Salvage and harbour firms are often asked to recover lost tools, anchors, weapons and fittings from harbours, reservoirs and fish farms. Sending divers is slow and costly. These firms need a small tethered underwater vehicle with a camera, a lamp and a grab, which two people can put over the side of a workboat.

The firm runs its own vehicles and pays for every repair. A failed thruster must be changeable on deck with hand tools, without opening a pressure housing. A power cut must not drop the catch or lose the vehicle. The pilot must be able to steer ahead and astern, turn, rise and sink. The picture must show either the way ahead or the grab; choosing between them before a dive is acceptable.

Console, reel and tether exist. The tether is 100 m long, with two 2.5 mm² supply cores, a data pair, a video pair and a load-bearing grip that ends in a shackle. Vehicle and catch may be recovered in any attitude. This is a mid-priced tool, bought for work and expected to earn its keep.

| Need | Target or limit |
|---|---|
| Working depth | 100 m, fresh and sea water |
| Catch | 20 kg, up to 240 mm wide |
| Grab, full travel | within 6 s |
| Thrust | 80 N ahead, 40 N up or down |
| Supply | 72 V DC at the console; at most 380 W at the vehicle |
| Mass in air | at most 20 kg |
| Size, in any position, without tether plug | 750 × 420 × 450 mm (length, width, height) |
| Power lost | holds the catch; rises when empty |
| Volume | 100 a year |

The designer's answer:

**What 100 metres and 20 kilograms ask**

At 100 m the sea presses with 1.0 MPa. A 20 kg steel catch still weighs about 171 N under water. Thruster power grows with thrust to the power 1.5, so lifting that catch with a unit that gives 40 N for 73 W would take about 650 W. The supply allows 380 W. The thrusters therefore only move the vehicle, and the tether hauls up a heavy catch. Vehicle and catch together pull 38 kg × 9.81 = 370 N.

If one jaw takes the whole catch while wide open, its lip lies 132 mm out from the hinge: 196 N × 0.132 m = 26 N m. I design each jaw for 30 N m.

**Two hulls with the grab between them**

The electronics need dry space and the vehicle needs buoyancy high up. One hull of the same length and volume would be 180 mm across. Above a grab drive of 180 mm and baskets of 180 mm it makes 540 mm, over the 450 mm limit. Two 127 mm hulls on 244 mm centres leave a bay in which the drive and the lift thruster stand upright.

An arm with a claw is the other way to grip. With 20 kg at 300 mm it needs 59 N m at the shoulder and upsets the trim. Two basket jaws keep the load near the middle.

The hulls lie in split sleeves of 0.91 mm stainless sheet, joined by four cross tubes. Laser-cut plates welded to the two lower tubes carry the grab.

**Tubes that must not buckle**

The hull is 6061-T6 tube with a 2.5 mm wall. Hoop stress is only 1.0 × 62 / 2.5 = 25 MPa, so buckling decides. Over 430 mm between the end plugs, 2.42 E (t/D)^2.5 / (0.92 L/D) gives about 2.9 MPa, nearly three times the working pressure. Stainless tube of that wall adds 4.9 kg and breaks the mass limit. A 1.5 mm wall would save the mass, but the machined mouth takes 1.3 mm of it.

Each end has two O-rings in a honed 123.2 mm seat and eight M3 screws. The sea pushes the ends home. The noses are turned polyethylene, about 10 mm thick, and screw onto aluminium rings, so a battered nose is replaced alone.

**Three thrusters on 380 watts**

Two thrusters under the hulls drive and steer; one upright behind the grab lifts. A fourth of the same size would bring the thrusters alone to 384 W.

Each has a frameless motor of 0.35 N m at 2,000 rpm, or 73 W, driving a 100 mm propeller directly. In a duct, 40 N ideally needs √(T³/4ρA) = 46 W, so propeller and duct must reach 63%. Two 608 bearings carry the 8 mm shaft.

A dry can would put 10 bar across the shaft's lip seal. I fill the can with oil instead. A diaphragm passes on the sea's pressure, and a 9 N spring on about 4 cm² adds 0.2 bar, so leakage runs outward.

**A grab that holds without power**

A geared motor at each hinge would need two moving seals and two brakes. One self-locking screw between the jaws does both jobs. The motor gives 0.9 N m to a Tr10 x 2 screw. At a friction of 0.15 that makes 0.9 / (0.0045 × tan 12.9°) = 870 N on the rod. The sea pushes the 16 mm rod back with 200 N, which leaves about 5.0 N m a jaw for closing, or 28 N at the lips. The thread's lead angle of 4° is under its friction angle of 9°, so it holds with the power off.

Held at 30 N m a jaw, wide open, the cranks put 4.0 kN on the rod. With the sea's 0.2 kN this stays under the 4.5 kN static rating of the 3001 bearing. The 5 mm cross pin at the crosshead sees 4,000 / (2 × 19.6) = 102 MPa. With only one jaw loaded, 2.0 kN pulls 35 mm off the rod's axis and puts 70 N m / 269 mm³ = 260 MPa in its 14 mm stub. Soft 316 yields at about 205 MPa, and 2205 would leave a factor of only 1.7. The rod must therefore be of 2205 with a 15 mm stub, which brings 211 MPa and a factor of 2.1.

The jaws are welded from stainless rod. A bare 6.35 mm rib would see 15 N m / 25 mm³ = 600 MPa at the hinge. A 4.76 mm gusset along its back, 11 mm deep there, brings this to about 65 MPa. Wide open, the gussets come up under the side thrusters, so their backs are hollowed to stay 4.5 mm clear of the band clamps. The hollow leaves 2 mm of depth; there 168 N at the lip, 108 mm away, put 9.1 N m / 52 mm³ = 175 MPa in each rib. Past the gusset's end the bare rod would see 84 N × 61 mm / 25 mm³ = 205 MPa if rim and bars took no share, which is all that soft 304 bears. A load hung over people wants about twice that strength, and thicker ribs would take from the clearance at the band clamps. Ribs and gussets are therefore of duplex steel 2205, welded with duplex wire. It yields at 450 MPa, and 450 / 205 = 2.2. Even one rib that takes the whole load stays below that, at 410 MPa.

Above its top bar a basket would be open, and small pieces could slip out during the haul and fall on someone. Two lids of 0.91 mm sheet, welded to each jaw's top bar, close it on either side of the crosshead. With the jaws shut they leave gaps of about 10 mm.

**Hauled by the stern**

An eye on top would let the tether sag into the lift propeller. I put an M8 ring nut on a bar across both tail caps, behind all three propellers. The 370 N compares with 70 kg allowed across the eye's axis. Everything comes up stern first.

**Looking ahead or at the jaws**

Camera and lamp tilt together, from 15° up to 90° down, and are set by hand. A motor would need another seal and cable. If all 0.8 kg of the head hung at its window it would turn with 0.75 N m. A friction washer under a disc spring holds about 500 N × 0.3 × 6.6 mm = 1.0 N m.

**Power, boards and cables**

The tether's 1.4 Ω leaves 64 V at 6 A. An isolated converter, cooled by the starboard tail cap, makes 24 V. The starboard hull holds the control board; the port hull holds three identical motor drivers.

Five screened cables run to thrusters, grab and camera head. The screens bond these housings to a zinc anode on each tail cap. Clips hold the cables taut where they pass the lift duct. Every plug differs, so none can be crossed. The price is that a spare thruster needs the lead for its place.

**Made by the hundred**

At 100 a year, most pieces are turned, milled, laser-cut or bent from stock, without tooling of their own. Thruster and grab housings are turned 6061, anodised; frame, camera housing and jaws are 304, the jaws' ribs and gussets 2205, all welded and painted; the shafts and, so far, the rod are 316. Only the propellers, investment-cast in A356 in two hands, 300 a year together, and the pressed nitrile diaphragm earn tools. Motors, bearings, seals, connectors, converter, camera and windows are bought.

**Assembly and service**

The centre frame is welded first. Grab drive, foam floats and jaws go on; then sleeves, the two upper cross tubes and hulls; then noses and wired tails; the tow bar, camera head and thrusters come last. With the tow bar off and its leads unplugged, each tail slides out with its tray. A thruster comes off when its cable is unplugged and freed from its clips and two M4 screws are undone.

**Check against the brief**

- Depth: the hull calculation gives a factor of 2.9; every housing is to be pressure-tested.
- Catch: 20 kg is covered by calculation for cross pin, screw bearing and ribs, but missed by the push rod if one jaw takes it all. Before release the rod must be strengthened and its guides worked out for the 70 N m; the whole grab is then to be tested with a proof load. Width met: 269 mm between the tines at full opening.
- Grab time: 16.7 mm at 4.7 mm/s takes 3.6 s. The last 3 mm are crept, and must run at 1 mm/s or more to stay within 6 s; to be tested.
- Thrust: to be tested.
- Steering: the side thrusters serve for ahead, astern and turns, the upright one for rising and sinking; to be tested in both directions.
- Supply: thrusters 288 W, grab 29 W, lamp 20 W and about 8 W for camera and boards, through a converter at 92%, make 375 W in steady running; to be measured. Without a cap it would be missed for about half a second when the grab opens: its motor may then take 2.4 A, which makes 406 W with all thrusters at full power. It would be missed too with all three thrusters loaded up to their drivers' 6 A limit, where they alone can take 432 W. The control board therefore caps the thrusters at 288 W together, and at 260 W while the grab opens: (260 + 58 + 28) / 0.92 = 376 W. With the grab at its running limit of 1.36 A, or 33 W, the 288 W come to (288 + 33 + 28) / 0.92 = 379 W. Both sums lean on the converter's 92%, so the caps are set by what the vehicle is found to draw.
- Mass: 17.5 kg, and an estimated 18 kg with oil and cables, or 9 kg for each of the two people who launch it; to be weighed.
- Size: met, at 666 × 377 × 397 mm at the worst tilt and jaw angle.
- Power lost: the screw holds the catch. The vehicle is trimmed about 1.5 N light, with four steel plates a side in sea water and none in fresh; to be tested in a tank. The basket lids, 64 g of steel, have already taken 0.5 N of lift. In fresh water no plate is left to take off, so if the vehicle comes out heavier, foam must be added.
- View: ahead is met: set level, the camera head ends 18 mm ahead of the noses, with nothing before it. The view of the grab is missed with the jaws wide open: looking down, their lips then lie at least 60° off the line of sight, and a flat window under water shows at most 49°. Shut, their front corners lie 15° off and their middle about 42°, so the lens is to be tested. The window must become a dome and the lens a wider one, at some cost in detail; the angle they need, and whether the lamp fills it, have to be worked out.
- Thruster change: met, with no housing opened.
- Volume: the processes suit 100 a year. Cost: not costed; parts and labour must be added up before release, to show whether it is still a mid-priced tool.

Some weak spots remain. The tilt cannot change during a dive. A large catch holds the baskets ajar; small pieces beside it may then slip out during the haul and fall on someone, so nobody may stand below. The model that follows has neither the dome and wider lens nor the stronger rod yet; all three hold up release. The side thrusters push 125 mm below the hulls' axes and will lift the bow at full thrust, with up to 80 N × 0.125 m = 10 N m. The trim this gives has to be worked out from the righting moment; if it is too steep to steer by, foam must go higher and weight lower, as the ducts already lie close under the hulls. The shut rims pass the lift thruster by only 5 mm; whether welding tolerances and bending under load use that up is still to be calculated. Without skids, the vehicle would lean on its open jaws and tail caps on deck. In a swell it could tip onto a hand or foot, so it is supplied with a cradle, which stays on the boat, lashed to the deck. It carries the vehicle under the ends of its hulls, clear of side thrusters and jaws. It has still to be drawn, and must hold the hulls about 300 mm off the deck, as the jaws reach 267 mm below them; that too holds up release.

design.py (build123d, millimetres) builds the pieces and their assembly, and ends with product, the parts list, where each made piece names the folder of its shop programs. Its other words: bodies: what moves as one, the first standing still; joins: how the copies of a body hold; joints: a tree, each at 0 in the pose drawn; stops: copies that meet at the end of a range; loops: pins that close a linkage; couples: gears, screws, belts and cables; cables: drawn only; order: each copy with the way it comes from, and how far; show: about six seconds of the product at work; carries: the load of its use; yearly: how many are made in a year; spec: the ratings, loads, sizes and flows of such a product; drives: what moves each axis; tools: tool points with their payload; balances: it walks, flies, swims or balances. Part 1 of 4:

FILE: design.py
import functools
import math

from build123d import *

# Twin-hull salvage ROV with a basket grab. x points to port, y aft and z up; y = 0 at the front end of the hull tubes.

# Stock
PLATE, GUSSET_PLATE, THICK_PLATE, STRUT_SHEET, SADDLE_SHEET, SLEEVE_SHEET = 3.04, 4.76, 6.35, 1.9, 1.52, 0.91
EDGE, PRESS = 0.5, 0.02  # the usual chamfer; a pin's reamed hole is so much under size
CLEAR = {2: 2.4, 3: 3.4, 4: 4.5, 5: 5.5, 6: 6.6, 8: 9}  # clearance holes
SNUG_M4, LEAD_WAY_D = 4.2, 3
GLAND, BIG_GLAND = (10, 1), (16, 1.5)  # M10 x 1 and M16 x 1.5
CORD, CORD_DEPTH, CORD_WIDTH = 1.5, 1.2, 2  # small O-rings and their grooves

# Hulls
HULL_X, HULL_Z = 122, 289  # the open jaws stand on their rims
HULL_D, HULL_WALL, HULL_L = 127, 2.5, 478
HULL_R, HULL_BORE_R = HULL_D / 2, HULL_D / 2 - HULL_WALL
END_SCREWS, END_SCREW_IN = 8, 4.5
HULL_SEAT_R, HULL_SEAT_L = 61.6, 25  # honed seat of the O-rings; 0.6 a side comes off the drawn bore
HULL_MOUTH_R, HULL_MOUTH_L, RAMP_R = 62.3, 7.5, 9.525 / 2  # wider than the fitted O-rings as far as the screw holes reach, then a rounded ramp
PRY_W, PRY_DEPTH, PRY_ANGLES = 7.938, 2, (-22.5, -157.5)  # notches to lever the ends off, low on each side
PLUG_R, PLUG_COLLAR_R, PLUG_L = HULL_SEAT_R - 0.1, HULL_MOUTH_R - 0.1, 24  # spigot of nose ring and tail cap
HULL_CORD, HULL_CORD_DEPTH, HULL_GROOVE_W, HULL_GROOVES = 3, 2.4, 4, (11, 17)  # squeezed 20%
RING_FLANGE, RING_BORES, RING_STEP_Z = 3, (47.5, 51.5, 56.5), 8  # the ring takes the dome's 12.7 kN at 3.1 MPa and hands it to the tube
DOME_SEAT_R, DOME_GROOVE_Z, DOME_SEAT_Z, DOME_THREAD, DOME_THREAD_Z = 52, -8.3, -9.5, (100, 1.5), (-12, -19)  # sea and cold close the dome onto its seal
NOSE_ROOM = [(48, -22), (42.5, -32), (32, -42.5), (17, -50.5)]
CAP_R, CAP_L, CAP_RIM = 54, 66, 2
CAP_ROOM_R, CAP_END_WALL = 44, 12
CAP_TETHER_AT, CAP_VENT_AT, ANODE_AT, ANODE_D, ANODE_T = (24, 0), (12, 30), (-20, 0), 50, 10  # on the end face
CONVERTER_X, CONVERTER_SIZE, CONVERTER_HOLES = -12, (37, 58, 13), [(-13.1, -23.6), (13.1, 23.6)]  # quarter brick, cooled by the end wall
CONVERTER_PIN_PITCH, CONVERTER_PIN_ROWS, CONVERTER_PIN_L, CONVERTER_STANDOFF = 3.81, 50.8, 6.35, 4  # the DOSA quarter brick's pins, which the inlet board takes
INLET_PLUGS = {"tether": (0, 17, 5), "output": (0, -17.5, 7.2)}  # place and pitch of an XT30 and an XT60
BLOCK_FACE, BLOCK_HALF = 51, 37
BIG_PORTS = [(21, 18), (-21, 18)]  # across the block, and along it from the tube's end
SMALL_PORTS = [(10, 44), (-10, 44)]
GLAND_L, CONNECTOR_L, BIG_GLAND_L = 6, 10, 12  # their threads

# The tether's grip is shackled to an eye at the stern, on a bar across both tail caps, so that it trails behind all three propellers
TOW_SCREW_AT, TOW_TAP_DEPTH = (42, 28), 12  # on the end face: inboard and down
TOW_BAR_T, TOW_BAR_W, TOW_END, TOW_CORNER, TOW_SLOT = 12.7, 15, 11, 2, 3  # the slot takes up the hulls' spacing
TOW_BOSS_R, TOW_BLEND, EYE_AFT = 11, 20, 4  # the ring stands upright, fore and aft, and ends short of the tether's socket
EYE_THREAD, EYE_THREAD_L, EYE_COLLAR, EYE_RING = (8, 1.25), 8, (20, 6), (20, 36)  # DIN 582 M8: it bears 70 kg across its axis in the ring's plane

# Sleeves and cross tubes
SLEEVE_Y, SLEEVE_L, SLEEVE_GAP, SLEEVE_FLANGE, SLEEVE_BEND, SLEEVE_FLAT = 60, 204, 8, 14, 1.5, 1.5
SLEEVE_R = HULL_R + SLEEVE_SHEET
SLEEVE_SCREW_X, SLEEVE_SCREWS = 72, (27, 102, 177)
CROSS_D, CROSS_WALL, CROSS_L, CROSS_Y, CROSS_Z = 12.7, 1.5, 118, (112, 212), 30
CROSS_BOLT_X, STUB_D, STUB_L = 51, 9.525, 26
SOCKET_D, SOCKET_L, STUB_TIP = 10, 24, 1  # the reamed ends of a cross tube, and the lead-in of a stub
STUB_ROOT = math.sqrt(SLEEVE_R**2 - CROSS_Z**2)
STUB_MITRE = math.degrees(math.asin(CROSS_Z / SLEEVE_R))
STUB_HOLE = HULL_X - STUB_ROOT - CROSS_BOLT_X

# Thruster mounts; heights are counted from the thruster's axis
THRUSTER_DROP, THRUSTER_Y, LIFT_Y, LIFT_TOP = 125, 35, 284, 55
SADDLE_AT, SADDLE_L, SADDLE_ANGLE = 111, 76, 56
WEB_L, WEB_TOP, WEB_SCREW_H, WEB_SCREW_PITCH = 74, 57, 32, 39
HANGER_FOOT = 27.5
PAD_L, PAD_ANGLE = 80, 26  # spreads a hanger's load over the thin sleeve
BAND_W, BAND_T, BAND_PITCH, BAND_HOUSING_ANGLE = 9, 0.7, 43, 112

# Thruster, along its axis from the point of the nose; the 60 ml of oil that fill it are not drawn
CAN_R, END_R = 24, 24.5
CONE_TIP, CONE_L, CONE_END, CONE_ROOM_R, CONE_ROOM_Z = 2, 20, 27, 15, 16
CONE_SCREW_R, CONE_SCREW_SEAT, CONE_COUNTERBORE, VENT_R, VENT_D, TIP_HOLE_D = 19.5, 21, 6.35, 12.5, 3.2, 4
CONE_SCREW_ANGLES, VENT_ANGLES = range(30, 360, 60), (90, 210, 330)
DIAPHRAGM_T, DIAPHRAGM_R, DIAPHRAGM_H, FOLD_R = 1, 14.3, 7, 2.6
PISTON_R, PISTON_L, PISTON_FLOOR, SPRING_SEAT_R, SPRING_SEAT_Z = 8, 7, 2, 6, 11  # it gives 1.7 ml forward and 2.5 ml aft
SPRING_WIRE, SPRING_D, SPRING_COILS, SPRING_FREE = 0.8, 11, 5, 28  # 9 N hold the oil 0.2 bar above the sea
SPRING_FITTED = CONE_END - PISTON_FLOOR - SPRING_SEAT_Z
BEAD_R, BEAD_W, BEAD_H = 16.9, 1.4, 0.25  # squeezed 20% when the rim is clamped flat
HEAD_Z, CAN_Z, CAN_L = CONE_END + DIAPHRAGM_T, 45, 99
TAIL_Z = CAN_Z + CAN_L
HEAD_ROOM_R, HEAD_PORT_Z, GLAND_FLAT, PORT_FLAT, PORT_FLAT_W = 15.5, 36.5, 22.5, 23, 9.525
FILL_ANGLE, VALVE_ANGLE = 120, 180
LEAD_HOLE_R, LEAD_HOLE_D = 14.5, 4.5
SPIGOT_L, SPIGOT_R, SPIGOT_THREAD, SPIGOT_GROOVE, SPIGOT_RELIEF = 14, 21.45, (42, 1), 2, 6  # six turns engage, and the sea presses the joint shut
MOUTH_R, MOUTH_L, MOUTH_THREAD_END = 21.5, 7.5, 15.5
STATOR_R, STATOR_BORE_R, STATOR_Z, STATOR_L, WINDING_L, ROTOR_R = 20, 12.75, 86, 30, 4, 12.35
CAN_BORE_R, CAN_LEDGE_R = 20.025, 19
B608, B3001 = (8, 22, 7, 12.5), (12, 28, 12, 17)  # bore, outside, width, inner ring
BEARING_SHOULDER_R = 9.5
FRONT_BEARING_Z, REAR_BEARING_Z = CAN_Z + SPIGOT_L - B608[2], TAIL_Z - SPIGOT_L
SEAL_R, SEAL_W, SEAL_Z = 8, 7, 144
BARREL_END, NECK_Z, NECK_ROOT_R, NECK_R, COLLAR_Z, COLLAR_L, COLLAR_R, COLLAR_SEAT_R = 169, 205, 16, 12.5, 208, 12, 15, 11
SHAFT_WAY_R = 4.5
BUSH_BORE_R, BUSH_R, BUSH_L, BUSH_FLANGE_R, BUSH_FLANGE = 4.05, 5, 7.5, 7.5, 1
SPIDER_Z = COLLAR_Z + COLLAR_L
TAIL_END = SPIDER_Z + 1
SHAFT_R, SHAFT_SHOULDER, SHAFT_END, DRIVE_PIN_Z, DRIVE_PIN_D, DRIVE_PIN_L = 4, 255.5, 266, 225, 3, 16
CIRCLIP_8, CIRCLIP_12 = (7.6, 0.8, 1.5, 3.2), (11.5, 1, 1.8, 3.3)  # groove, thickness, width, lug
STRUT_ANGLE, STRUT_ROOT_W, STRUT_TIP_W, FOOT_R, FOOT_W, FOOT_L, FOOT_BEND = 55, 11, 7, 51.7, 18, 14.5, 2
FOOT_NECK, FOOT_SCREW_Z, FOOT_SCREW_PITCH = 5, 230, 10
DUCT_Z, DUCT_L, DUCT_R, DUCT_BORE_R, DUCT_FLARE, DUCT_FLARE_L = 223, 40, 56.5, 51.5, 2.5, 10
DUCT_SEAT_D, DUCT_SEAT_L = 6.35, 12
HUB_Z, HUB_L, HUB_R, HUB_END_R, PIN_SLOT_W = 223, 33, 11.5, 9.5, 3.4
BLADES, BLADE_R, BLADE_PITCH, BLADE_Z, BLADE_ROOT_R = 4, 50, 80, 21, 9
BLADE_ANGLE, BLADE_CORNER = 76, 12
BLADE_ROWS = [(-40, 2.4, 1.6), (-20, 4.2, 1.9), (0, 5, 2.1), (20, 4.2, 1.9), (40, 2.4, 1.6)]  # angle from its middle, thickness along the axis at root and tip

# Centre frame; heights are counted from the hull axes
FRAME_HALF, FRAME_TOP, FRAME_FOOT, FRAME_CORNER = 43, -24, -161, 9
FRAME_Y = [y - CROSS_D / 2 - PLATE for y in CROSS_Y]
FRAME_SPAN = CROSS_Y[1] - CROSS_Y[0] - PLATE
FRAME_WINDOW, FRAME_WINDOW_X, FRAME_WINDOW_Z = (19, 76, 5), 16, -79
GRAB_Y = FRAME_Y[0] + PLATE + FRAME_SPAN / 2
SHELF_Z, SHELF_W = -116, 56
FLOAT_HALF, FLOAT_L, FLOAT_H, FLOAT_GAP, FLOAT_STEP = 56, 94, FRAME_TOP - SHELF_Z, 6, (13, 21)  # two blocks of foam round the grab's can, stepped under the cross tubes
TIE_Y, TIE_Z, TIE_L, TIE_HOLE_D = 36, -92, 160, 5.5
TRIM_SIZE, TRIM_PLATES = (88, 30, 4), 4  # so many a side in sea water, none in fresh; each takes 0.54 N of lift
MAST_L = LIFT_Y - HANGER_FOOT - FRAME_Y[1] - PLATE
LIFT_Z = LIFT_TOP - DUCT_Z - DUCT_L

# Camera head; z runs along the line of sight from the pivot
PIVOT_Y, PIVOT_Z, TILT, TILT_UP, TILT_DOWN = 18, -91, 13, 15, 90
YOKE_HALF, YOKE_H, YOKE_FRONT, YOKE_BACK, YOKE_BEND = 57.5, 50, 6, 39, 3.5
BOW_STRUT_X, BOW_STRUT_H, YOKE_WINDOW = 30, 30, (46, 34, 5)
BOW_STRUT_L = FRAME_Y[0] - PIVOT_Y - YOKE_BACK
CHEEK_R, CHEEK_L, CHEEK_SCREWS = 19, 32, [(26, 13), (26, -13)]
STOP_R, STOP_D, STOP_L, STOP_DEPTH, STOP_SEAT_D, NOTCH_R = 17, 7.938, 11, 2, 8, 22
TEE_R, PIVOT_WALL, PIVOT_HALF, PIVOT_WAY_D = 47.625 / 2, 1.5, 45, 20
LID_T, LID_SPIGOT, BOSS_R, BOSS_L, TRUNNION_R = 3, 3, 10, 11.5, 7
DISC_SPRING = (6.2, 12.5, 0.7, 0.78)  # bore, outside, thickness, height as fitted; it is 1 high when free
FRICTION_T = YOKE_HALF - PIVOT_HALF - BOSS_L
LENS_TUBE_BORE_R, LENS_TUBE_START, LENS_TUBE_END, LENS_THREAD = TEE_R - 6.35, 8, 94, (46, 1)
LENS_ROOM_R, LENS_ROOM_END = 22.2, 69
WINDOW_R, WINDOW_T, WINDOW_Z = 19, 6, 89
CARRIER_Z, CARRIER_WALL, CARRIER_BORE_R, LENS_HOLE_R, CAMERA_SCREW_X = 74, 5, 16.5, 7.5, 10
BEZEL_R, BEZEL_Z, HEAD_FRONT, BEZEL_OPENING_R, BEZEL_PIN_R = 26, 78, 100, 16.5, 21
PIN_HOLE_D, PIN_HOLE_L = 2.5, 2.5
NIPPLE_X, NIPPLE_R, NIPPLE_L, NIPPLE_THREAD_L, NIPPLE_THREAD = 37, 5.5, 6, 8, (8, 1)
SEAT_PIN_R, SEAT_PIN_L, SEAT_HOLE_D, WIRE_WAY_R = 3, 1.5, 6.1, 1.6  # spigots that locate nipple and post
LAMP_Y, POST_Z, POST_R = 45, 27, 4.5
CUP_R, CUP_Z, CUP_END, CUP_FLOOR = 15, 21, 39, 2.5
CUP_BORE_R, CUP_MOUTH_R, CUP_MOUTH_Z = 10.5, 11, 34.3  # the O-ring passes clear of the set screw's hole
LAMP_R, LAMP_SPIGOT_Z, LAMP_SCREW_Z, LAMP_END, LAMP_THREAD = 14.25, 29.5, 36, 95, (28, 1)
LAMP_WINDOW_R, LAMP_WINDOW_T, LAMP_WINDOW_Z = 11, 5, 91
LED_R, LED_H, LED_PLAY, LAMP_ROOM_R, LAMP_ROOM_Z, LED_WIRE_R = 10, 14, 1, 7.5, 66, 5.5  # the window bears on its ledge alone, clear of the glued LED
LED_Z = LAMP_WINDOW_Z - LED_PLAY - LED_H
LAMP_BEZEL_R, LAMP_BEZEL_Z, LAMP_OPENING_R, LAMP_PIN_R = 16.75, 85, 9.5, 13.5

# Jaws; a jaw's origin lies on its hinge, +x outward, the basket hanging down as when shut
HINGE_X, HINGE_Z, OPEN, WIDE_OPEN = 26, -149, 47, 55
HINGE_PIN_D, HINGE_TUBE_D, HINGE_TUBE_WALL, HINGE_TUBE_L = 7.938, 14.287, 3, 94.6
FRAME_ROD, BAR_ROD, TINE_ROD, SET_DOWN = 6.35, 4, 5, 0.045
RIM_X, RIM_HALF, RIM_TOP, LIP, RIM_BEND = -22, 97, 39, 177, 9  # shut, the rims pass the lift thruster's cone by 5 mm
RIB_Y, RIB_R, RIB_CENTRE = 31, 76, (-30, -100)
GUSSET_DEPTHS, GUSSET_WRAP = (11, 6, 2), 48  # over the rib at the hinge, where the belly begins, and so many degrees round it
GUSSET_GAP = 4.5  # wide open, a gusset's back is hollowed this far clear of the side thruster's band clamp
BAR_PITCH, BAR_LEG, BAR_MIDDLE = 16.5, 8, 24
TINE_DROP = LIP - (FRAME_ROD + TINE_ROD) / 2 + SET_DOWN
BAR_DROPS = [-RIB_CENTRE[1] + (k - 3.5) * BAR_PITCH for k in range(8)] + [TINE_DROP - (TINE_ROD + BAR_ROD) / 2 + SET_DOWN]
TINE_Y, TINE_STAGGER, TINE_ROOT_X = (-62, -42, -10, 10, 42, 62), 5, -2  # the two jaws' tines pass each other by 5 mm
TINE_MOVES, TINE_CHAMFER = [21, (-55, 8), 12], 1
BASKET_LID_Y, BASKET_LID_Z = (16, 86), BAR_ROD / 2 - SET_DOWN - BAR_DROPS[0]  # a jaw's two lids lie on its top bar, on either side of the crosshead

# Grab drive
CRANK_L, CRANK_ANGLE, CRANK_R, LINK_L, LINK_R, LINK_PIN_D, FORK_GAP = 18, -30, 6.5, 43, 6.5, 6, 6.6
CROSSHEAD_PIN_X, CROSSHEAD_HALF, CROSSHEAD_H, CROSSHEAD_W, CROSSHEAD_BOSS_R, FORK_ROOT = 35, 42, 15.88, 12.7, 12.5, 25
ROD_R, ROD_STUB_R, ROD_BEVEL, ROD_PIN_D, ROD_PIN_L, ROD_THREAD, ROD_HOLE_D, ROD_HOLE_L, STROKE = 8, 7, 2.75, 5, 24, (16, 1), 10.5, 19, 16.7
NUT_R, NUT_L, NUT_THREAD_L, MAGNET_SIZE = 12, 22, 12, (19.1, 23, 3)  # the nut is the rod's upper guide; the ring magnet's bore, outside and height
LEAD_SCREW, LEAD_SCREW_L = (10, 2), 29  # Tr10 x 2 to ISO 2904, 7H on 7e
TR_ANGLE, TR_TIP, TR_SCREW_ROOT, TR_NUT_BORE, TR_NUT_ROOT = 30, 0.6, 7.35, 8, 10.6  # 0.3 of room at the crests, and 0.07 of backlash
SCREW_COLLAR_R, SCREW_JOURNAL_Z, SCREW_TOP = 9, 6, 21.1
MOTOR_SHAFT_R, MOTOR_FLAT, SCREW_SOCKET_Z, SCREW_SOCKET_L, CHIP_ROOM_Z = 4, 3, 3.5, 12, 1.8  # the motor's D shaft floats in a broached socket
GUIDE_FLANGE_R, GUIDE_FLANGE, GUIDE_R, GUIDE_WAIST_Z, GUIDE_TIP_R = 31, 4, 20, -19.5, 16.5
ROD_SEAL, ROD_SEAL_ROOM, ROD_SEAL_WALL = (16, 24, 5), 6, 2
ROD_BUSH_THREAD, ROD_BUSH_L, ROD_BUSH_HEAD, WIPER_R, WIPER_GROOVE = (26, 1), 9, 4, 11, (1, 3)
MOUNT_R, MOUNT_ANGLES = 26.5, (65, 115, 245, 295)
BODY_FLANGE, BODY_PLATE, BODY_BORE_R, BODY_SEAT_R, BODY_SEAT_L, GUIDE_GROOVE_Z = 9, 6, 19, 22.5, 5, 5.5
BODY_L = BODY_FLANGE + SPIGOT_L
GUIDE_TOP = GUIDE_FLANGE + BODY_L - BODY_PLATE - 0.1
ROD_TOP = GUIDE_TOP - B3001[2] - SCREW_JOURNAL_Z  # the nut's top over the shelf, when drawn in
SWITCH_R, SWITCH_D, SWITCH_SEAT_D, SWITCH_HOLE_D, SWITCH_LENGTHS, WIRE_SLOT = 16.5, 3, 3.1, 3.5, (22, 41), (3.175, 2.5, 8)
GEAR_MOTOR_R, GEARBOX_L, MOTOR_L, MOTOR_PILOT_R, MOTOR_SCREW_R = 18, 33, 50, 11, 14
GRAB_CAN_L, GRAB_LID_T, GRAB_LID_ROOM_R, GRAB_LID_ROOM_L = 115.5, 4, 17.5, 11

# Trays and boards
TRAY_Z, TRAY_W, TRAY_L, TRAY_TAB_W, TRAY_TAB_H, TRAY_LIP, TRAY_BEND = -30, 84, 302, 48, 24, 10, 2
TRAY_WINDOW = (52, 52, 6)  # under each board
TRAY_SCREWS = [(-12, -49), (12, -49)]  # across and up from the hull's axis
TRAY_RING_R, TRAY_RING_W, TRAY_RING_T, TRAY_RING_FOOT, TRAY_RING_DROP = 60.7, 6, 5, -42, 0.25  # it rests in the hull's bore and carries the tray's front end
STRIP_AT, STRIP_SCREW_X, STRIP_SIZE = 38, 25, (58, 18, 15)
BOARD_AT, BOARD_W, BOARD_PITCH, BOARD_HOLES, BOARD_T, STANDOFF_L = 100, 70, 76, 62, 1.6, 8
DRIVER_PLUGS = {"supply": (-12, 27), "signal": (12, 27), "motor": (0, -27)}
CONTROL_PLUGS = {"supply": (-14, 65), "signal": (11, 65), "head": (-28, 30), "grab": (28, 26), "drivers": (-28, -22), "depth": (28, -30)}
LEAK_PROBE, LEAK_PROBE_Z = (10, 3, 10), -54  # on the tray's tab, down to the bilge

# Nylon P-clips of the outer cables
P_CLIP_NYLON_D, TWIN_CLIP_D, STERN_CLIP_D = 5, 10, 11  # for one cable, for two and for three
P_CLIP_NYLON_W = 10  # width of the band
P_CLIP_NYLON_T = 1.2  # thickness of the band
P_CLIP_NYLON_BEND = 1  # inner radius of the upper leg's bend
P_CLIP_NYLON_REACH = 8  # from the cable's surface to the screw
P_CLIP_NYLON_TAIL = 5  # from the screw to the legs' end
CLIP_GRIP = 2 * P_CLIP_NYLON_T + 0.2

SEAT, STAND = (Align.CENTER, Align.CENTER, Align.MAX), (Align.CENTER, Align.CENTER, Align.MIN)


def sin(degrees):
    return math.sin(math.radians(degrees))


def cos(degrees):
    return math.cos(math.radians(degrees))


def polar(r, degrees):
    return r * cos(degrees), r * sin(degrees)


def facing(at, way, across=None):
    """A place whose +z points along way."""
    return Location(Plane(origin=at, z_dir=way, x_dir=across))


def radial(r, degrees, z, aside=0):
    """A place on a round piece's side, +z outward."""
    return Rot(0, 0, degrees) * facing((r, aside, z), (1, 0, 0), (0, 1, 0))


def holes(places, d, depth, pointed=False):
    """Holes that enter at each place and run down its -z; pointed ones show the drill's cone."""
    with Locations(*places):
        add(turned([(0, 0), (0, -depth - 0.3 * d * pointed), (d / 2, -depth), (d / 2, 0)]), mode=Mode.SUBTRACT)


def half_section(points):
    """The sketch of a turned piece from (radius, z); a third number is the radius of the arc that leads to its point."""
    with BuildSketch(Plane.XZ) as sketch:
        with BuildLine():
            for a, b in zip(points, points[1:] + points[:1]):
                RadiusArc(a[:2], b[:2], -b[2]) if len(b) > 2 else Line(a[:2], b[:2])
        make_face()
    return sketch.sketch


def turned(points):
    with BuildPart() as piece:
        revolve(half_section(points), Axis.Z)
    return piece.part


def groove(r, root, start, end):
    return [(r, start), (root, start), (root, end), (r, end)]


def ring(inner, outer, start, end, edge=0.3):
    """A bush's section, with its edges broken."""
    return [(inner + edge, start), (outer - edge, start), (outer, start + edge), (outer, end - edge), (outer - edge, end), (inner + edge, end), (inner, end - edge), (inner, start + edge)]


def walk(start, heading, moves, aside=0):
    """Edges in XY along straights (a length) and bends (degrees to the left, radius), set aside to the left."""
    at, edges = Vector(*start) + Vector(*polar(aside, heading + 90)), []
    for move in moves:
        if isinstance(move, tuple):
            angle, side = move[0], math.copysign(1, move[0])
            r = move[1] - side * aside
            centre = at + Vector(*polar(r, heading + 90 * side))
            middle, end = (centre + Vector(*polar(r, heading - 90 * side + angle * f)) for f in (0.5, 1))
            edges.append(Edge.make_three_point_arc(at, middle, end))
            heading += angle
        else:
            end = at + Vector(*polar(move, heading))
            edges.append(Edge.make_line(at, end))
        at = end
    return edges


def sheet_section(start, heading, moves, t):
    """The section of a bent sheet along its middle line."""
    left, right = (walk(start, heading, moves, side * t / 2) for side in (1, -1))
    ends = [Edge.make_line(left[0] @ 0, right[0] @ 0), Edge.make_line(left[-1] @ 1, right[-1] @ 1)]
    return Face(Wire(left + right + ends))


def bent_rod(d, start, heading, moves):
    path = Wire(walk(start, heading, moves))
    with BuildPart() as rod:
        with BuildSketch(Plane(origin=start, z_dir=polar(1, heading))):
            Circle(d / 2)
        sweep(path=path)
    return rod.part


def plate(sketch, t=PLATE):
    with BuildPart() as piece:
        extrude(sketch, amount=t, dir=(0, 0, 1))
    return piece.part


# ---------------------------------------------------------------- Hulls: z runs aft, +x inboard

def end_screws(r, z):
    return [radial(r, k * 360 / END_SCREWS, z) for k in range(END_SCREWS)]


def hull_end():
    """The tube's bore from an end face inward."""
    ramp = lambda wide, narrow, z: [(wide, z), (narrow, z + math.sqrt(RAMP_R**2 - (RAMP_R + narrow - wide) ** 2), RAMP_R)]
    return [(HULL_MOUTH_R, 0), *ramp(HULL_MOUTH_R, HULL_SEAT_R, HULL_MOUTH_L), *ramp(HULL_SEAT_R, HULL_BORE_R, HULL_SEAT_L)]


def make_hull_tube():
    with BuildPart() as tube:
        revolve(half_section([(HULL_R, 0), *hull_end(), (HULL_BORE_R, HULL_L / 2), (HULL_R, HULL_L / 2)]), Axis.Z)
        holes(end_screws(HULL_R, END_SCREW_IN), CLEAR[3], 2 * HULL_WALL)
        with Locations(*[Rot(0, 0, a) * Pos(HULL_R, 0) for a in PRY_ANGLES]):
            Box(4 * HULL_WALL, PRY_W, PRY_DEPTH, align=STAND, mode=Mode.SUBTRACT)
        mirror(about=Plane.XY.offset(HULL_L / 2))
    return tube.part


def hull_plug(way):
    """The spigot with two O-ring grooves, from its shoulder at z = 0 to its end."""
    grooves = [p for z in HULL_GROOVES for p in groove(PLUG_R, HULL_SEAT_R - HULL_CORD_DEPTH, z, z + HULL_GROOVE_W)]
    collar = [(PLUG_COLLAR_R, 0), (PLUG_COLLAR_R, HULL_MOUTH_L - EDGE), (PLUG_R, HULL_MOUTH_L + 1)]
    return [(r, way * z) for r, z in [*collar, *grooves, (PLUG_R, PLUG_L - 1.5), (PLUG_R - 0.8, PLUG_L)]]


DOME_R, (DOME_THREAD_START, RING_TIP) = DOME_THREAD[0] / 2, DOME_THREAD_Z
RING_PROFILE = [(RING_BORES[0], RING_TIP), (DOME_R - 1, RING_TIP), (DOME_R, RING_TIP + 1), *groove(DOME_R, DOME_R - 1.1, DOME_THREAD_START, DOME_SEAT_Z)[:3],
                (DOME_SEAT_R - 0.4, DOME_SEAT_Z), (DOME_SEAT_R - 0.1, DOME_SEAT_Z + 0.3), *groove(DOME_SEAT_R - 0.1, DOME_SEAT_R - HULL_CORD_DEPTH, DOME_GROOVE_Z, DOME_GROOVE_Z + HULL_GROOVE_W),
                (DOME_SEAT_R - 0.1, -RING_FLANGE), (HULL_R, -RING_FLANGE), (HULL_R, 0), *hull_plug(1), (RING_BORES[2], PLUG_L), (RING_BORES[2], RING_STEP_Z + 2),
                (RING_BORES[1], RING_STEP_Z), (RING_BORES[1], 0), (RING_BORES[0], 0)]
NOSE_FLOOR, NOSE_THREAD_END = NOSE_ROOM[-1][1], RING_TIP - 1
NOSE_PROFILE = [(0, -HULL_R), (math.sqrt(HULL_R**2 - RING_FLANGE**2), -RING_FLANGE, HULL_R), (DOME_SEAT_R + 0.8, -RING_FLANGE), (DOME_SEAT_R, -RING_FLANGE - 1.3),
                (DOME_SEAT_R, DOME_SEAT_Z - EDGE), (DOME_R + 1, DOME_SEAT_Z - EDGE), (DOME_R, DOME_SEAT_Z - 1.5), *groove(DOME_R, DOME_R + 0.3, NOSE_THREAD_END, NOSE_ROOM[0][1])[:3], *NOSE_ROOM, (0, NOSE_FLOOR)]
RING_SCREWS, END_SCREW_DEPTH = end_screws(PLUG_COLLAR_R, END_SCREW_IN), 7.5


def make_nose_ring():
    with BuildPart() as piece:
        revolve(half_section(RING_PROFILE), Axis.Z)
        holes(RING_SCREWS, 3, END_SCREW_DEPTH)
    return piece.part


def make_nose():
    return turned(NOSE_PROFILE)


CAP_FLOOR = CAP_L - CAP_END_WALL
CAP_PROFILE = [(CAP_ROOM_R + 1, -PLUG_L), *hull_plug(-1)[::-1], (HULL_R, 0), (HULL_R, CAP_L), (0, CAP_L), (0, CAP_FLOOR), (CAP_ROOM_R, CAP_FLOOR), (CAP_ROOM_R, 1 - PLUG_L)]
CAP_SCREWS = end_screws(PLUG_COLLAR_R, -END_SCREW_IN)
CAP_BIG_PORTS, CAP_SMALL_PORTS = ([radial(BLOCK_FACE, 0, z, y) for y, z in ports] for ports in (BIG_PORTS, SMALL_PORTS))
CAP_TRAY_HOLES = [facing((x, side * y, -PLUG_L), (0, 0, -1)) for x, y in TRAY_SCREWS for side in (1, -1)]  # either way up
CAP_TETHER, CAP_VENT, CAP_ANODE = (Pos(*at, CAP_L) for at in (CAP_TETHER_AT, CAP_VENT_AT, ANODE_AT))
CAP_TOW_HOLES = [Pos(TOW_SCREW_AT[0], side * TOW_SCREW_AT[1], CAP_L) for side in (1, -1)]  # either way up
CAP_CONVERTER = facing((CONVERTER_X, 0, CAP_FLOOR), (0, 0, -1), (1, 0, 0))
CAP_CONVERTER_HOLES = [CAP_CONVERTER * Pos(*at) for at in CONVERTER_HOLES]
PORT_DEPTH, TRAY_SCREW_DEPTH, WALL_TAP_DEPTH, BLOCK_FILLET = 23, 12, 7.5, 10


def cap_outline():
    with BuildSketch() as outline:
        Circle(CAP_R)
        Polygon((0, -BLOCK_HALF), (BLOCK_FACE, -BLOCK_HALF), (BLOCK_FACE, BLOCK_HALF), (0, BLOCK_HALF), align=None)
        with Locations((BLOCK_FACE, 0)):
            Rectangle(CAP_R, CAP_R, align=(Align.MIN, Align.CENTER), mode=Mode.SUBTRACT)
        fillet([v for v in outline.vertices() if v.X < BLOCK_FACE - 1 and abs(v.Y) > 1], BLOCK_FILLET)  # the cutter's radius
    return outline.sketch


def make_tail_cap():
    with BuildPart() as cap:
        revolve(half_section(CAP_PROFILE), Axis.Z)
        with BuildSketch(Plane.XY.offset(CAP_RIM)):
            Circle(HULL_D)
            add(cap_outline(), mode=Mode.SUBTRACT)
        extrude(amount=CAP_L, mode=Mode.SUBTRACT)
        holes(CAP_SCREWS, 3, END_SCREW_DEPTH)
        holes(CAP_BIG_PORTS, BIG_GLAND[0], PORT_DEPTH)
        holes(CAP_SMALL_PORTS, GLAND[0], PORT_DEPTH)
        holes(CAP_TRAY_HOLES, 4, TRAY_SCREW_DEPTH)
        holes([CAP_VENT], GLAND[0], CAP_END_WALL)
        holes([CAP_TETHER], BIG_GLAND[0], CAP_END_WALL)
        holes([CAP_ANODE], 5, WALL_TAP_DEPTH)
        holes(CAP_CONVERTER_HOLES, 3, WALL_TAP_DEPTH)
        holes(CAP_TOW_HOLES, 6, TOW_TAP_DEPTH)
    return cap.part


TOW_HALF, EYE_SEAT = HULL_X - TOW_SCREW_AT[0], Pos(0, EYE_AFT, TOW_BAR_T / 2)


def tow_bar_sketch():
    """x across, y aft from the tail caps' end faces; a boss seats the eye."""
    with BuildSketch() as outline:
        RectangleRounded(2 * (TOW_HALF + TOW_END), TOW_BAR_W, TOW_CORNER, align=(Align.CENTER, Align.MIN))
        with Locations((0, EYE_AFT)):
            Circle(TOW_BOSS_R)
        fillet([v for v in outline.vertices().filter_by_position(Axis.X, -TOW_BOSS_R, TOW_BOSS_R) if abs(v.Y) < EDGE], TOW_BLEND)
    return outline.sketch


def make_tow_bar():
    with BuildPart() as tow_bar:
        extrude(tow_bar_sketch(), amount=TOW_BAR_T / 2, both=True)
        with BuildSketch(Plane.XZ):
            with Locations((TOW_HALF, 0)):
                Circle(CLEAR[6] / 2)
            with Locations((-TOW_HALF, 0)):
                SlotCenterToCenter(TOW_SLOT, CLEAR[6])
        extrude(amount=-TOW_BAR_W, mode=Mode.SUBTRACT)
        holes([EYE_SEAT], CLEAR[8], TOW_BAR_T)
    return tow_bar.part


def sleeve_path():
    """From the tip of one flange round the hull to the other."""
    bend, reach = SLEEVE_BEND + SLEEVE_SHEET / 2, SLEEVE_R + SLEEVE_BEND
    y = SLEEVE_GAP / 2 + SLEEVE_SHEET + SLEEVE_BEND
    x = math.sqrt(reach**2 + SLEEVE_FLAT**2 - y**2)
    gap = math.degrees(math.atan2(y, x) + math.atan2(SLEEVE_FLAT, reach))
    moves = [SLEEVE_FLANGE, (gap - 90, bend), SLEEVE_FLAT, (360 - 2 * gap, HULL_R + SLEEVE_SHEET / 2), SLEEVE_FLAT, (gap - 90, bend), SLEEVE_FLANGE]
    return (x + SLEEVE_FLANGE, (SLEEVE_GAP + SLEEVE_SHEET) / 2), 180, moves


SLEEVE_GRIP = SLEEVE_GAP + 2 * SLEEVE_SHEET


def make_sleeve():
    with BuildPart() as sleeve:
        extrude(sheet_section(*sleeve_path(), SLEEVE_SHEET), amount=SLEEVE_L, dir=(0, 0, 1))
        holes([facing((SLEEVE_SCREW_X, SLEEVE_GRIP / 2, z), (0, 1, 0)) for z in SLEEVE_SCREWS], CLEAR[3], SLEEVE_GRIP)
    return sleeve.part


STUB_BOLT = radial(STUB_D / 2, 90, STUB_HOLE)
STUB_PROFILE = [(0, -STUB_D), (STUB_D / 2, -STUB_D), (STUB_D / 2, STUB_L - STUB_TIP), (STUB_D / 2 - STUB_TIP, STUB_L), (0, STUB_L)]


def make_stub():
    """Along +z from its mitred root."""
    with BuildPart() as stub:
        revolve(half_section(STUB_PROFILE), Axis.Z)
        split(bisect_by=Plane(origin=(0, 0, 0), z_dir=(0, sin(STUB_MITRE), cos(STUB_MITRE))), keep=Keep.TOP)
        holes([STUB_BOLT], CLEAR[4], STUB_D)
    return stub.part


CROSS_ENDS = [facing((side * CROSS_L / 2, 0, 0), (side, 0, 0)) for side in (1, -1)]
CROSS_HOLES = [Pos(x, 0, CROSS_D / 2) for x in (-CROSS_BOLT_X, CROSS_BOLT_X)]


def make_cross_tube():
    with BuildPart() as tube:
        with BuildSketch(Plane.YZ):
            Circle(CROSS_D / 2)
            Circle(CROSS_D / 2 - CROSS_WALL, mode=Mode.SUBTRACT)
        extrude(amount=CROSS_L / 2, both=True)
        holes(CROSS_ENDS, SOCKET_D, SOCKET_L)
        holes(CROSS_HOLES, SNUG_M4, CROSS_D)
    return tube.part


def hanger_sketch(height):
    """x along the thruster, y up from its axis."""
    with BuildSketch() as hanger:
        with Locations((0, HANGER_FOOT)):
            Rectangle(WEB_L, height, align=(Align.CENTER, Align.MIN))
        fillet(hanger.vertices().group_by(Axis.Y)[0], 2)
        with Locations((-WEB_SCREW_PITCH / 2, WEB_SCREW_H), (WEB_SCREW_PITCH / 2, WEB_SCREW_H)):
            Circle(SNUG_M4 / 2, mode=Mode.SUBTRACT)
    return hanger.sketch


def make_hanger():
    return plate(hanger_sketch(THRUSTER_DROP - SLEEVE_R - SADDLE_SHEET - HANGER_FOOT))


def rolled_strip(inner, angle, length):
    """Along z, centred on +x."""
    r = inner + SADDLE_SHEET / 2
    with BuildPart() as strip:
        extrude(sheet_section(polar(r, -angle / 2), 90 - angle / 2, [(angle, r)], SADDLE_SHEET), amount=length / 2, both=True)
    return strip.part


def make_hanger_pad():
    return rolled_strip(SLEEVE_R, PAD_ANGLE, PAD_L)


def make_mast():
    return plate(hanger_sketch(MAST_L))


def board_holes(slots):
    """On the tray, whose +y points aft to its tab."""
    return [(x, y - BOARD_AT - k * BOARD_PITCH) for k in range(slots) for x in (-BOARD_HOLES / 2, BOARD_HOLES / 2) for y in (-BOARD_HOLES / 2, BOARD_HOLES / 2)]


TRAY_LIP_START, STANDOFF_D = 12, 4.2
STRIP_HOLES = [(-STRIP_SCREW_X, -STRIP_AT), (STRIP_SCREW_X, -STRIP_AT)]


def tray_windows():
    with BuildSketch() as windows:
        with Locations(*[(0, -BOARD_AT - k * BOARD_PITCH) for k in range(3)]):
            RectangleRounded(*TRAY_WINDOW)
    return windows.sketch


def make_tray():
    """Its top face lies at z = 0; the lips and a tab at each end are bent down."""
    t, outer = STRUT_SHEET, TRAY_BEND + STRUT_SHEET
    bend = (90, TRAY_BEND + t / 2)
    with BuildPart() as tray:
        with BuildSketch(Plane.XZ.offset(TRAY_LIP_START)):
            add(sheet_section(((TRAY_W - t) / 2, -TRAY_LIP), 90, [TRAY_LIP - outer, bend, TRAY_W - 2 * outer, bend, TRAY_LIP - outer], t))
        extrude(amount=TRAY_L / 2 - TRAY_LIP_START, dir=(0, -1, 0))
        with BuildSketch(Plane.YZ.offset(-TRAY_TAB_W / 2)):
            add(sheet_section((-t / 2, -TRAY_TAB_H), 90, [TRAY_TAB_H - outer, bend, TRAY_LIP_START - outer], t))
        extrude(amount=TRAY_TAB_W, dir=(1, 0, 0))
        holes([facing((x, 0, z - TRAY_Z), (0, 1, 0)) for x, z in TRAY_SCREWS], CLEAR[4], t)
        mirror(about=Plane.XZ.offset(TRAY_L / 2))
        extrude(tray_windows(), amount=t, dir=(0, 0, -1), mode=Mode.SUBTRACT)
        holes([Pos(*at) for at in board_holes(3)], STANDOFF_D, t)
        holes([Pos(*at) for at in STRIP_HOLES], CLEAR[3], t)
    return tray.part


def make_tray_ring():
    """x across, y up from the hull's axis."""
    with BuildSketch() as window:
        Circle(TRAY_RING_R - TRAY_RING_W)
        with Locations((0, TRAY_RING_FOOT)):
            Rectangle(HULL_D, HULL_R, align=(Align.CENTER, Align.MAX), mode=Mode.SUBTRACT)
        fillet(window.vertices().group_by(Axis.Y)[0], TRAY_RING_W)
    with BuildSketch() as hoop:
        with Locations((0, -TRAY_RING_DROP)):
            Circle(TRAY_RING_R)
        add(window.sketch, mode=Mode.SUBTRACT)
        with Locations(*TRAY_SCREWS):
            Circle(CLEAR[4] / 2, mode=Mode.SUBTRACT)
    return plate(hoop.sketch, TRAY_RING_T)


def circuit_board_holes(slots):
    return [(x, y + BOARD_AT + (slots - 1) * BOARD_PITCH / 2) for x, y in board_holes(slots)]


def circuit_board(slots):
    with BuildSketch() as board:
        Rectangle(BOARD_W, BOARD_W + (slots - 1) * BOARD_PITCH)
        with Locations(*circuit_board_holes(slots)):
            Circle(3.2 / 2, mode=Mode.SUBTRACT)
    return plate(board.sketch, BOARD_T)


def make_driver_board():
    return circuit_board(1)


def make_control_board():
    return circuit_board(2)


# Place and diameter, by their numbers: input plus, enable, input minus, output minus, its sense, trim, the other sense, output plus
CONVERTER_PINS = [((k * CONVERTER_PIN_PITCH, row * CONVERTER_PIN_ROWS / 2), 1.5 if row < 0 and abs(k) == 2 else 1) for row, places in ((1, (-2, 0, 2)), (-1, (2, 1, 0, -1, -2))) for k in places]
PIN_PLAY, INLET_Z = 0.3, CONVERTER_SIZE[2] + CONVERTER_STANDOFF


def make_inlet_board():
    with BuildSketch() as board:
        Rectangle(*CONVERTER_SIZE[:2])
        with Locations(*CONVERTER_HOLES):
            Circle(3.2 / 2, mode=Mode.SUBTRACT)
        for at, d in CONVERTER_PINS:
            with Locations(at):
                Circle((d + PIN_PLAY) / 2, mode=Mode.SUBTRACT)
    return plate(board.sketch, BOARD_T)


# ---------------------------------------------------------------- Centre frame

def make_frame_plate():
    with BuildSketch() as frame:
        with Locations((0, FRAME_FOOT)):
            Rectangle(2 * FRAME_HALF, FRAME_TOP - FRAME_FOOT, align=(Align.CENTER, Align.MIN))
        chamfer(frame.vertices().group_by(Axis.Y)[0], FRAME_CORNER)
        fillet(frame.vertices(), 2)
        with Locations((-FRAME_WINDOW_X, FRAME_WINDOW_Z), (FRAME_WINDOW_X, FRAME_WINDOW_Z)):
            RectangleRounded(*FRAME_WINDOW, mode=Mode.SUBTRACT)
        with Locations((-HINGE_X, HINGE_Z), (HINGE_X, HINGE_Z)):
            Circle(5.2 / 2, mode=Mode.SUBTRACT)
    return plate(frame.sketch)


FLOAT_FLANGE_R, FLOAT_FLANGE_H = GUIDE_FLANGE_R + EDGE, GUIDE_FLANGE + BODY_FLANGE + EDGE
FLOAT_HOLES = [facing((FLOAT_HALF, y, TIE_Z - SHELF_Z), (1, 0, 0), (0, 1, 0)) for y in (-TIE_Y, TIE_Y)]


def make_float():
    """The port half, standing on the shelf round the can's axis."""
    with BuildPart() as block:
        with Locations((FLOAT_GAP / 2, 0)):
            Box(FLOAT_HALF - FLOAT_GAP / 2, FLOAT_L, FLOAT_H, align=(Align.MIN, Align.CENTER, Align.MIN))
        with Locations((0, -FLOAT_L / 2, FLOAT_H), (0, FLOAT_L / 2, FLOAT_H)):
            Box(2 * FLOAT_HALF, 2 * FLOAT_STEP[0], FLOAT_STEP[1], align=SEAT, mode=Mode.SUBTRACT)
        Cylinder(CAN_R, FLOAT_H, align=STAND, mode=Mode.SUBTRACT)
        Cylinder(FLOAT_FLANGE_R, FLOAT_FLANGE_H, align=STAND, mode=Mode.SUBTRACT)
        holes(FLOAT_HOLES, TIE_HOLE_D, FLOAT_HALF)
    return block.part


def make_trim_weight():
    with BuildSketch() as weight:
        RectangleRounded(*TRIM_SIZE)
        with Locations((-TIE_Y, 0), (TIE_Y, 0)):
            Circle(CLEAR[4] / 2, mode=Mode.SUBTRACT)
    return plate(weight.sketch)


MOUNT_HOLES = [polar(MOUNT_R, a) for a in MOUNT_ANGLES]


def make_shelf():
    with BuildSketch() as shelf:
        Rectangle(SHELF_W, FRAME_SPAN)
        Circle(GUIDE_R + 0.2, mode=Mode.SUBTRACT)
        with Locations(*MOUNT_HOLES):
            Circle(CLEAR[4] / 2, mode=Mode.SUBTRACT)
    return plate(shelf.sketch, THICK_PLATE)


def make_bow_strut():
    with BuildSketch() as strut:
        Rectangle(BOW_STRUT_L, BOW_STRUT_H, align=(Align.MIN, Align.CENTER))
    return plate(strut.sketch)


def stop_notch():
    """What the stop pin sweeps; x aft from the pivot."""
    swing = (TILT_UP + TILT_DOWN) / 2
    apex = -STOP_D / 2 / sin(swing)
    with BuildSketch() as notch:
        far = polar(2 * NOTCH_R, swing)
        Polygon((apex, 0), (apex + far[0], -far[1]), (apex + far[0], far[1]), align=None)
        Circle(NOTCH_R, mode=Mode.INTERSECT)
    return notch.sketch


YOKE_ARM, YOKE_CORNER = YOKE_BACK - YOKE_FRONT - YOKE_BEND - PLATE, (90, YOKE_BEND + PLATE / 2)
YOKE_MOVES = [YOKE_ARM, YOKE_CORNER, 2 * (YOKE_HALF - YOKE_BEND - PLATE), YOKE_CORNER, YOKE_ARM]
YOKE_HOLES = [facing((side * YOKE_HALF, y, z), (side, 0, 0)) for side in (1, -1) for y, z in CHEEK_SCREWS]

def make_yoke():
    with BuildPart() as yoke:
        extrude(sheet_section((YOKE_HALF - PLATE / 2, YOKE_FRONT), 90, YOKE_MOVES, PLATE), amount=YOKE_H / 2, both=True)
        with BuildSketch(Plane.YZ):
            add(stop_notch())
        extrude(amount=YOKE_HALF, both=True, mode=Mode.SUBTRACT)  # to starboard it clears the cap's boss
        with BuildSketch(Plane.XZ):
            RectangleRounded(*YOKE_WINDOW)
        extrude(amount=YOKE_BACK, dir=(0, 1, 0), mode=Mode.SUBTRACT)
        holes(YOKE_HOLES, SNUG_M4, PLATE)
    return yoke.part


def cheek(hole):
    with BuildSketch() as outline:
        Circle(CHEEK_R)
        Rectangle(CHEEK_L, 2 * CHEEK_R, align=(Align.MIN, Align.CENTER))
        fillet(outline.vertices().group_by(Axis.X)[-1], 2)
        Circle(hole / 2, mode=Mode.SUBTRACT)
        with Locations(*CHEEK_SCREWS):
            Circle(CLEAR[4] / 2, mode=Mode.SUBTRACT)
    return plate(outline.sketch)


def make_clamp_cheek():
    return cheek(6.3)


def make_cable_cheek():
    return cheek(2 * TRUNNION_R + 0.3)


# ---------------------------------------------------------------- Thruster: z from the nose's point to the propeller, +x at the gland

def spigot(shoulder, way):
    """The sealed, threaded spigot that screws into a can, from its shoulder to its end."""
    r = SPIGOT_THREAD[0] / 2
    points = [(SPIGOT_R, 0), *groove(SPIGOT_R, MOUTH_R - CORD_DEPTH, SPIGOT_GROOVE, SPIGOT_GROOVE + CORD_WIDTH),
              (SPIGOT_R, SPIGOT_RELIEF), (r - 0.8, SPIGOT_RELIEF), (r - 0.8, SPIGOT_RELIEF + 2), (r, SPIGOT_RELIEF + 2), (r, SPIGOT_L - 0.7), (r - 0.7, SPIGOT_L)]
    return [(r, shoulder + way * z) for r, z in points]


def mouth(face, way, bore):
    """The can's end that takes a spigot, from its face inward."""
    r = SPIGOT_THREAD[0] / 2
    points = [(MOUTH_R + 0.4, 0), (MOUTH_R, 1), (MOUTH_R, MOUTH_L), (r, MOUTH_L + EDGE), (r, MOUTH_THREAD_END),
              (r + 0.2, MOUTH_THREAD_END), (r + 0.2, MOUTH_THREAD_END + 2), (bore, MOUTH_THREAD_END + 2)]
    return [(r, face + way * z) for r, z in points]


def can_profile(start, end, inside=(), start_bore=CAN_BORE_R):
    return [(CAN_R - 0.3, start), (CAN_R, start + 0.3), (CAN_R, end - 0.3), (CAN_R - 0.3, end), *mouth(end, -1, CAN_BORE_R), *inside, *mouth(start, 1, start_bore)[::-1]]


CAN_PROFILE = can_profile(CAN_Z, TAIL_Z, [(CAN_BORE_R, STATOR_Z), (CAN_LEDGE_R, STATOR_Z)], CAN_LEDGE_R)  # the stator goes in from aft, when the head is on


def make_thruster_can():
    return turned(CAN_PROFILE)


CONE_PROFILE = [(TIP_HOLE_D / 2, CONE_TIP), (END_R * CONE_TIP / CONE_L, CONE_TIP), (END_R, CONE_L), (END_R, CONE_END - 0.3), (END_R - 0.3, CONE_END),
                (CONE_ROOM_R + EDGE, CONE_END), (CONE_ROOM_R, CONE_END - EDGE), (CONE_ROOM_R, CONE_ROOM_Z),
                (SPRING_SEAT_R, CONE_ROOM_Z), (SPRING_SEAT_R, SPRING_SEAT_Z), (TIP_HOLE_D / 2, SPRING_SEAT_Z)]
CONE_SCREWS, CONE_VENTS = [polar(CONE_SCREW_R, a) for a in CONE_SCREW_ANGLES], [polar(VENT_R, a) for a in VENT_ANGLES]


def make_nose_cone():
    with BuildPart() as cone:
        revolve(half_section(CONE_PROFILE), Axis.Z)
        holes([Pos(*at, CONE_END) for at in CONE_SCREWS], CLEAR[3], CONE_END)
        holes([Pos(*at, CONE_SCREW_SEAT) for at in CONE_SCREWS], CONE_COUNTERBORE, CONE_SCREW_SEAT)
        holes([Pos(*at, CONE_ROOM_Z) for at in CONE_VENTS], VENT_D, CONE_ROOM_Z)
    return cone.part


def diaphragm_wet_side():
    """From the axis over the piston and round the fold to the rim."""
    inner, middle = PISTON_R + 0.2, (PISTON_R + 0.2 + DIAPHRAGM_R) / 2
    return [(0, 0), (inner, 0), (middle - FOLD_R, FOLD_R - DIAPHRAGM_H), (middle, -DIAPHRAGM_H, FOLD_R), (middle + FOLD_R, FOLD_R - DIAPHRAGM_H, FOLD_R), (DIAPHRAGM_R, 0), (CAN_R, 0)]


def make_diaphragm():
    t, wet = DIAPHRAGM_T, diaphragm_wet_side()
    inner, middle, r = wet[1][0], wet[3][0], FOLD_R - t
    bead = [(BEAD_R + share * BEAD_W, t + high) for share, high in ((0.5, 0), (0.25, BEAD_H), (-0.25, BEAD_H), (-0.5, 0))]
    fold = [(DIAPHRAGM_R - t, t), (middle + r, FOLD_R - DIAPHRAGM_H), (middle, t - DIAPHRAGM_H, -r), (middle - r, FOLD_R - DIAPHRAGM_H, -r), (inner + t, t)]
    with BuildPart() as diaphragm:
        revolve(half_section([*wet, (CAN_R, t), *bead, *fold, (0, t)]), Axis.Z)
        holes([Pos(*at, t) for at in CONE_SCREWS], CLEAR[3], t)
    return diaphragm.part


PISTON_PROFILE = [(SPRING_SEAT_R, -PISTON_L), (PISTON_R - 0.3, -PISTON_L), (PISTON_R, 0.3 - PISTON_L), (PISTON_R, -0.8), (PISTON_R - 0.8, 0), (0, 0), (0, -PISTON_FLOOR), (SPRING_SEAT_R, -PISTON_FLOOR)]


def make_oil_piston():
    return turned(PISTON_PROFILE)


def make_oil_spring():
    return make_washer(SPRING_D - 2 * SPRING_WIRE, SPRING_D, SPRING_FITTED)


HEAD_END, HEAD_ROOM_END = CAN_Z + SPIGOT_L, FRONT_BEARING_Z - 3
HEAD_PROFILE = [(HEAD_ROOM_R + EDGE, HEAD_Z), (END_R - 0.3, HEAD_Z), (END_R, HEAD_Z + 0.3), (END_R, CAN_Z), *spigot(CAN_Z, 1),
                (B608[1] / 2 + 0.3, HEAD_END), (B608[1] / 2, HEAD_END - 0.3), (B608[1] / 2, FRONT_BEARING_Z - 0.1), (BEARING_SHOULDER_R, FRONT_BEARING_Z - 0.1),
                (BEARING_SHOULDER_R, HEAD_ROOM_END), (HEAD_ROOM_R, HEAD_ROOM_END), (HEAD_ROOM_R, HEAD_Z + EDGE)]
HEAD_GLAND, HEAD_FILL, HEAD_VALVE = radial(GLAND_FLAT, 0, HEAD_PORT_Z), radial(PORT_FLAT, FILL_ANGLE, HEAD_PORT_Z), radial(PORT_FLAT, VALVE_ANGLE, HEAD_PORT_Z)
HEAD_PORTS = [(HEAD_GLAND, GLAND), (HEAD_FILL, (4, 0.7)), (HEAD_VALVE, (5, 0.8))]
HEAD_TAPS, HEAD_TAP_DEPTH = [facing((*at, HEAD_Z), (0, 0, -1)) for at in CONE_SCREWS], 8
HEAD_LEAD_HOLES, LEAD_HOLE_DEPTH = [Pos(x, 0, HEAD_END) for x in (LEAD_HOLE_R, -LEAD_HOLE_R)], 19


def make_thruster_head():
    with BuildPart() as head:
        revolve(half_section(HEAD_PROFILE), Axis.Z)
        with Locations(HEAD_GLAND):
            Box(END_R, CAN_Z - HEAD_Z, END_R, align=STAND, mode=Mode.SUBTRACT)
        with Locations(HEAD_FILL, HEAD_VALVE):
            Box(END_R, PORT_FLAT_W, END_R, align=STAND, mode=Mode.SUBTRACT)
        for port, (d, _) in HEAD_PORTS:
            holes([port], d, 10)
        holes(HEAD_TAPS, 3, HEAD_TAP_DEPTH)
        holes(HEAD_LEAD_HOLES, LEAD_HOLE_D, LEAD_HOLE_DEPTH, pointed=True)  # for the leads and the oil
    return head.part


BUSH_SEAT_L = BUSH_L - BUSH_FLANGE + 1
TAIL_PROFILE = [*spigot(TAIL_Z, -1)[::-1], (CAN_R - 0.3, TAIL_Z), (CAN_R, TAIL_Z + 0.3), (CAN_R, BARREL_END - 3), (CAN_R - 3, BARREL_END), (NECK_ROOT_R + 2, BARREL_END), (NECK_ROOT_R, BARREL_END + 3),
                (NECK_R, NECK_Z), (NECK_R, COLLAR_Z), (COLLAR_SEAT_R - 0.03, COLLAR_Z), (COLLAR_SEAT_R - 0.03, TAIL_END - EDGE), (COLLAR_SEAT_R - EDGE, TAIL_END),
                (BUSH_R + 0.3, TAIL_END), (BUSH_R, TAIL_END - 0.3), (BUSH_R, TAIL_END - BUSH_SEAT_L), (SHAFT_WAY_R, TAIL_END - BUSH_SEAT_L),
                (SHAFT_WAY_R, SEAL_Z + SEAL_W), (SEAL_R, SEAL_Z + SEAL_W), (SEAL_R, REAR_BEARING_Z + B608[2] + 4), (BEARING_SHOULDER_R, REAR_BEARING_Z + B608[2] + 1),
                (BEARING_SHOULDER_R, REAR_BEARING_Z + B608[2]), (B608[1] / 2, REAR_BEARING_Z + B608[2]), (B608[1] / 2, REAR_BEARING_Z + 0.3), (B608[1] / 2 + 0.3, REAR_BEARING_Z)]


def make_thruster_tail():
    return turned(TAIL_PROFILE)


CIRCLIP_Z = (HEAD_END, REAR_BEARING_Z - CIRCLIP_8[1])


def shaft_profile(r=SHAFT_R):
    grooves = groove(r, CIRCLIP_8[0] / 2, HEAD_END, HEAD_END + 0.9) + groove(r, CIRCLIP_8[0] / 2, REAR_BEARING_Z - 0.9, REAR_BEARING_Z)
    return [(0, FRONT_BEARING_Z), (SHAFT_R - EDGE, FRONT_BEARING_Z), (r, FRONT_BEARING_Z + EDGE + r - SHAFT_R), *grooves,
            (r, SHAFT_SHOULDER - 2 * (r - SHAFT_R + 0.7)), (SHAFT_R - 0.7, SHAFT_SHOULDER), (2.3, SHAFT_SHOULDER), (2.3, SHAFT_SHOULDER + 1.5), (3, SHAFT_SHOULDER + 1.5),
            (3, SHAFT_END - 0.7), (2.3, SHAFT_END), (0, SHAFT_END)]


SHAFT_PIN_HOLE = radial(SHAFT_R, 0, DRIVE_PIN_Z)


def make_propeller_shaft():
    with BuildPart() as shaft:
        revolve(half_section(shaft_profile()), Axis.Z)
        holes([SHAFT_PIN_HOLE], DRIVE_PIN_D - PRESS, 2 * SHAFT_R)
    return shaft.part


COLLAR_PROFILE = ring(COLLAR_SEAT_R, COLLAR_R, COLLAR_Z, SPIDER_Z, EDGE)
COLLAR_SCREWS = [radial(COLLAR_R, a, COLLAR_Z + 5) for a in (100, 190)]


def make_strut_collar():
    with BuildPart() as collar:
        revolve(half_section(COLLAR_PROFILE), Axis.Z)
        holes(COLLAR_SCREWS, 4, 6)
    return collar.part


FOOT_START = FOOT_R - STRUT_SHEET - FOOT_BEND
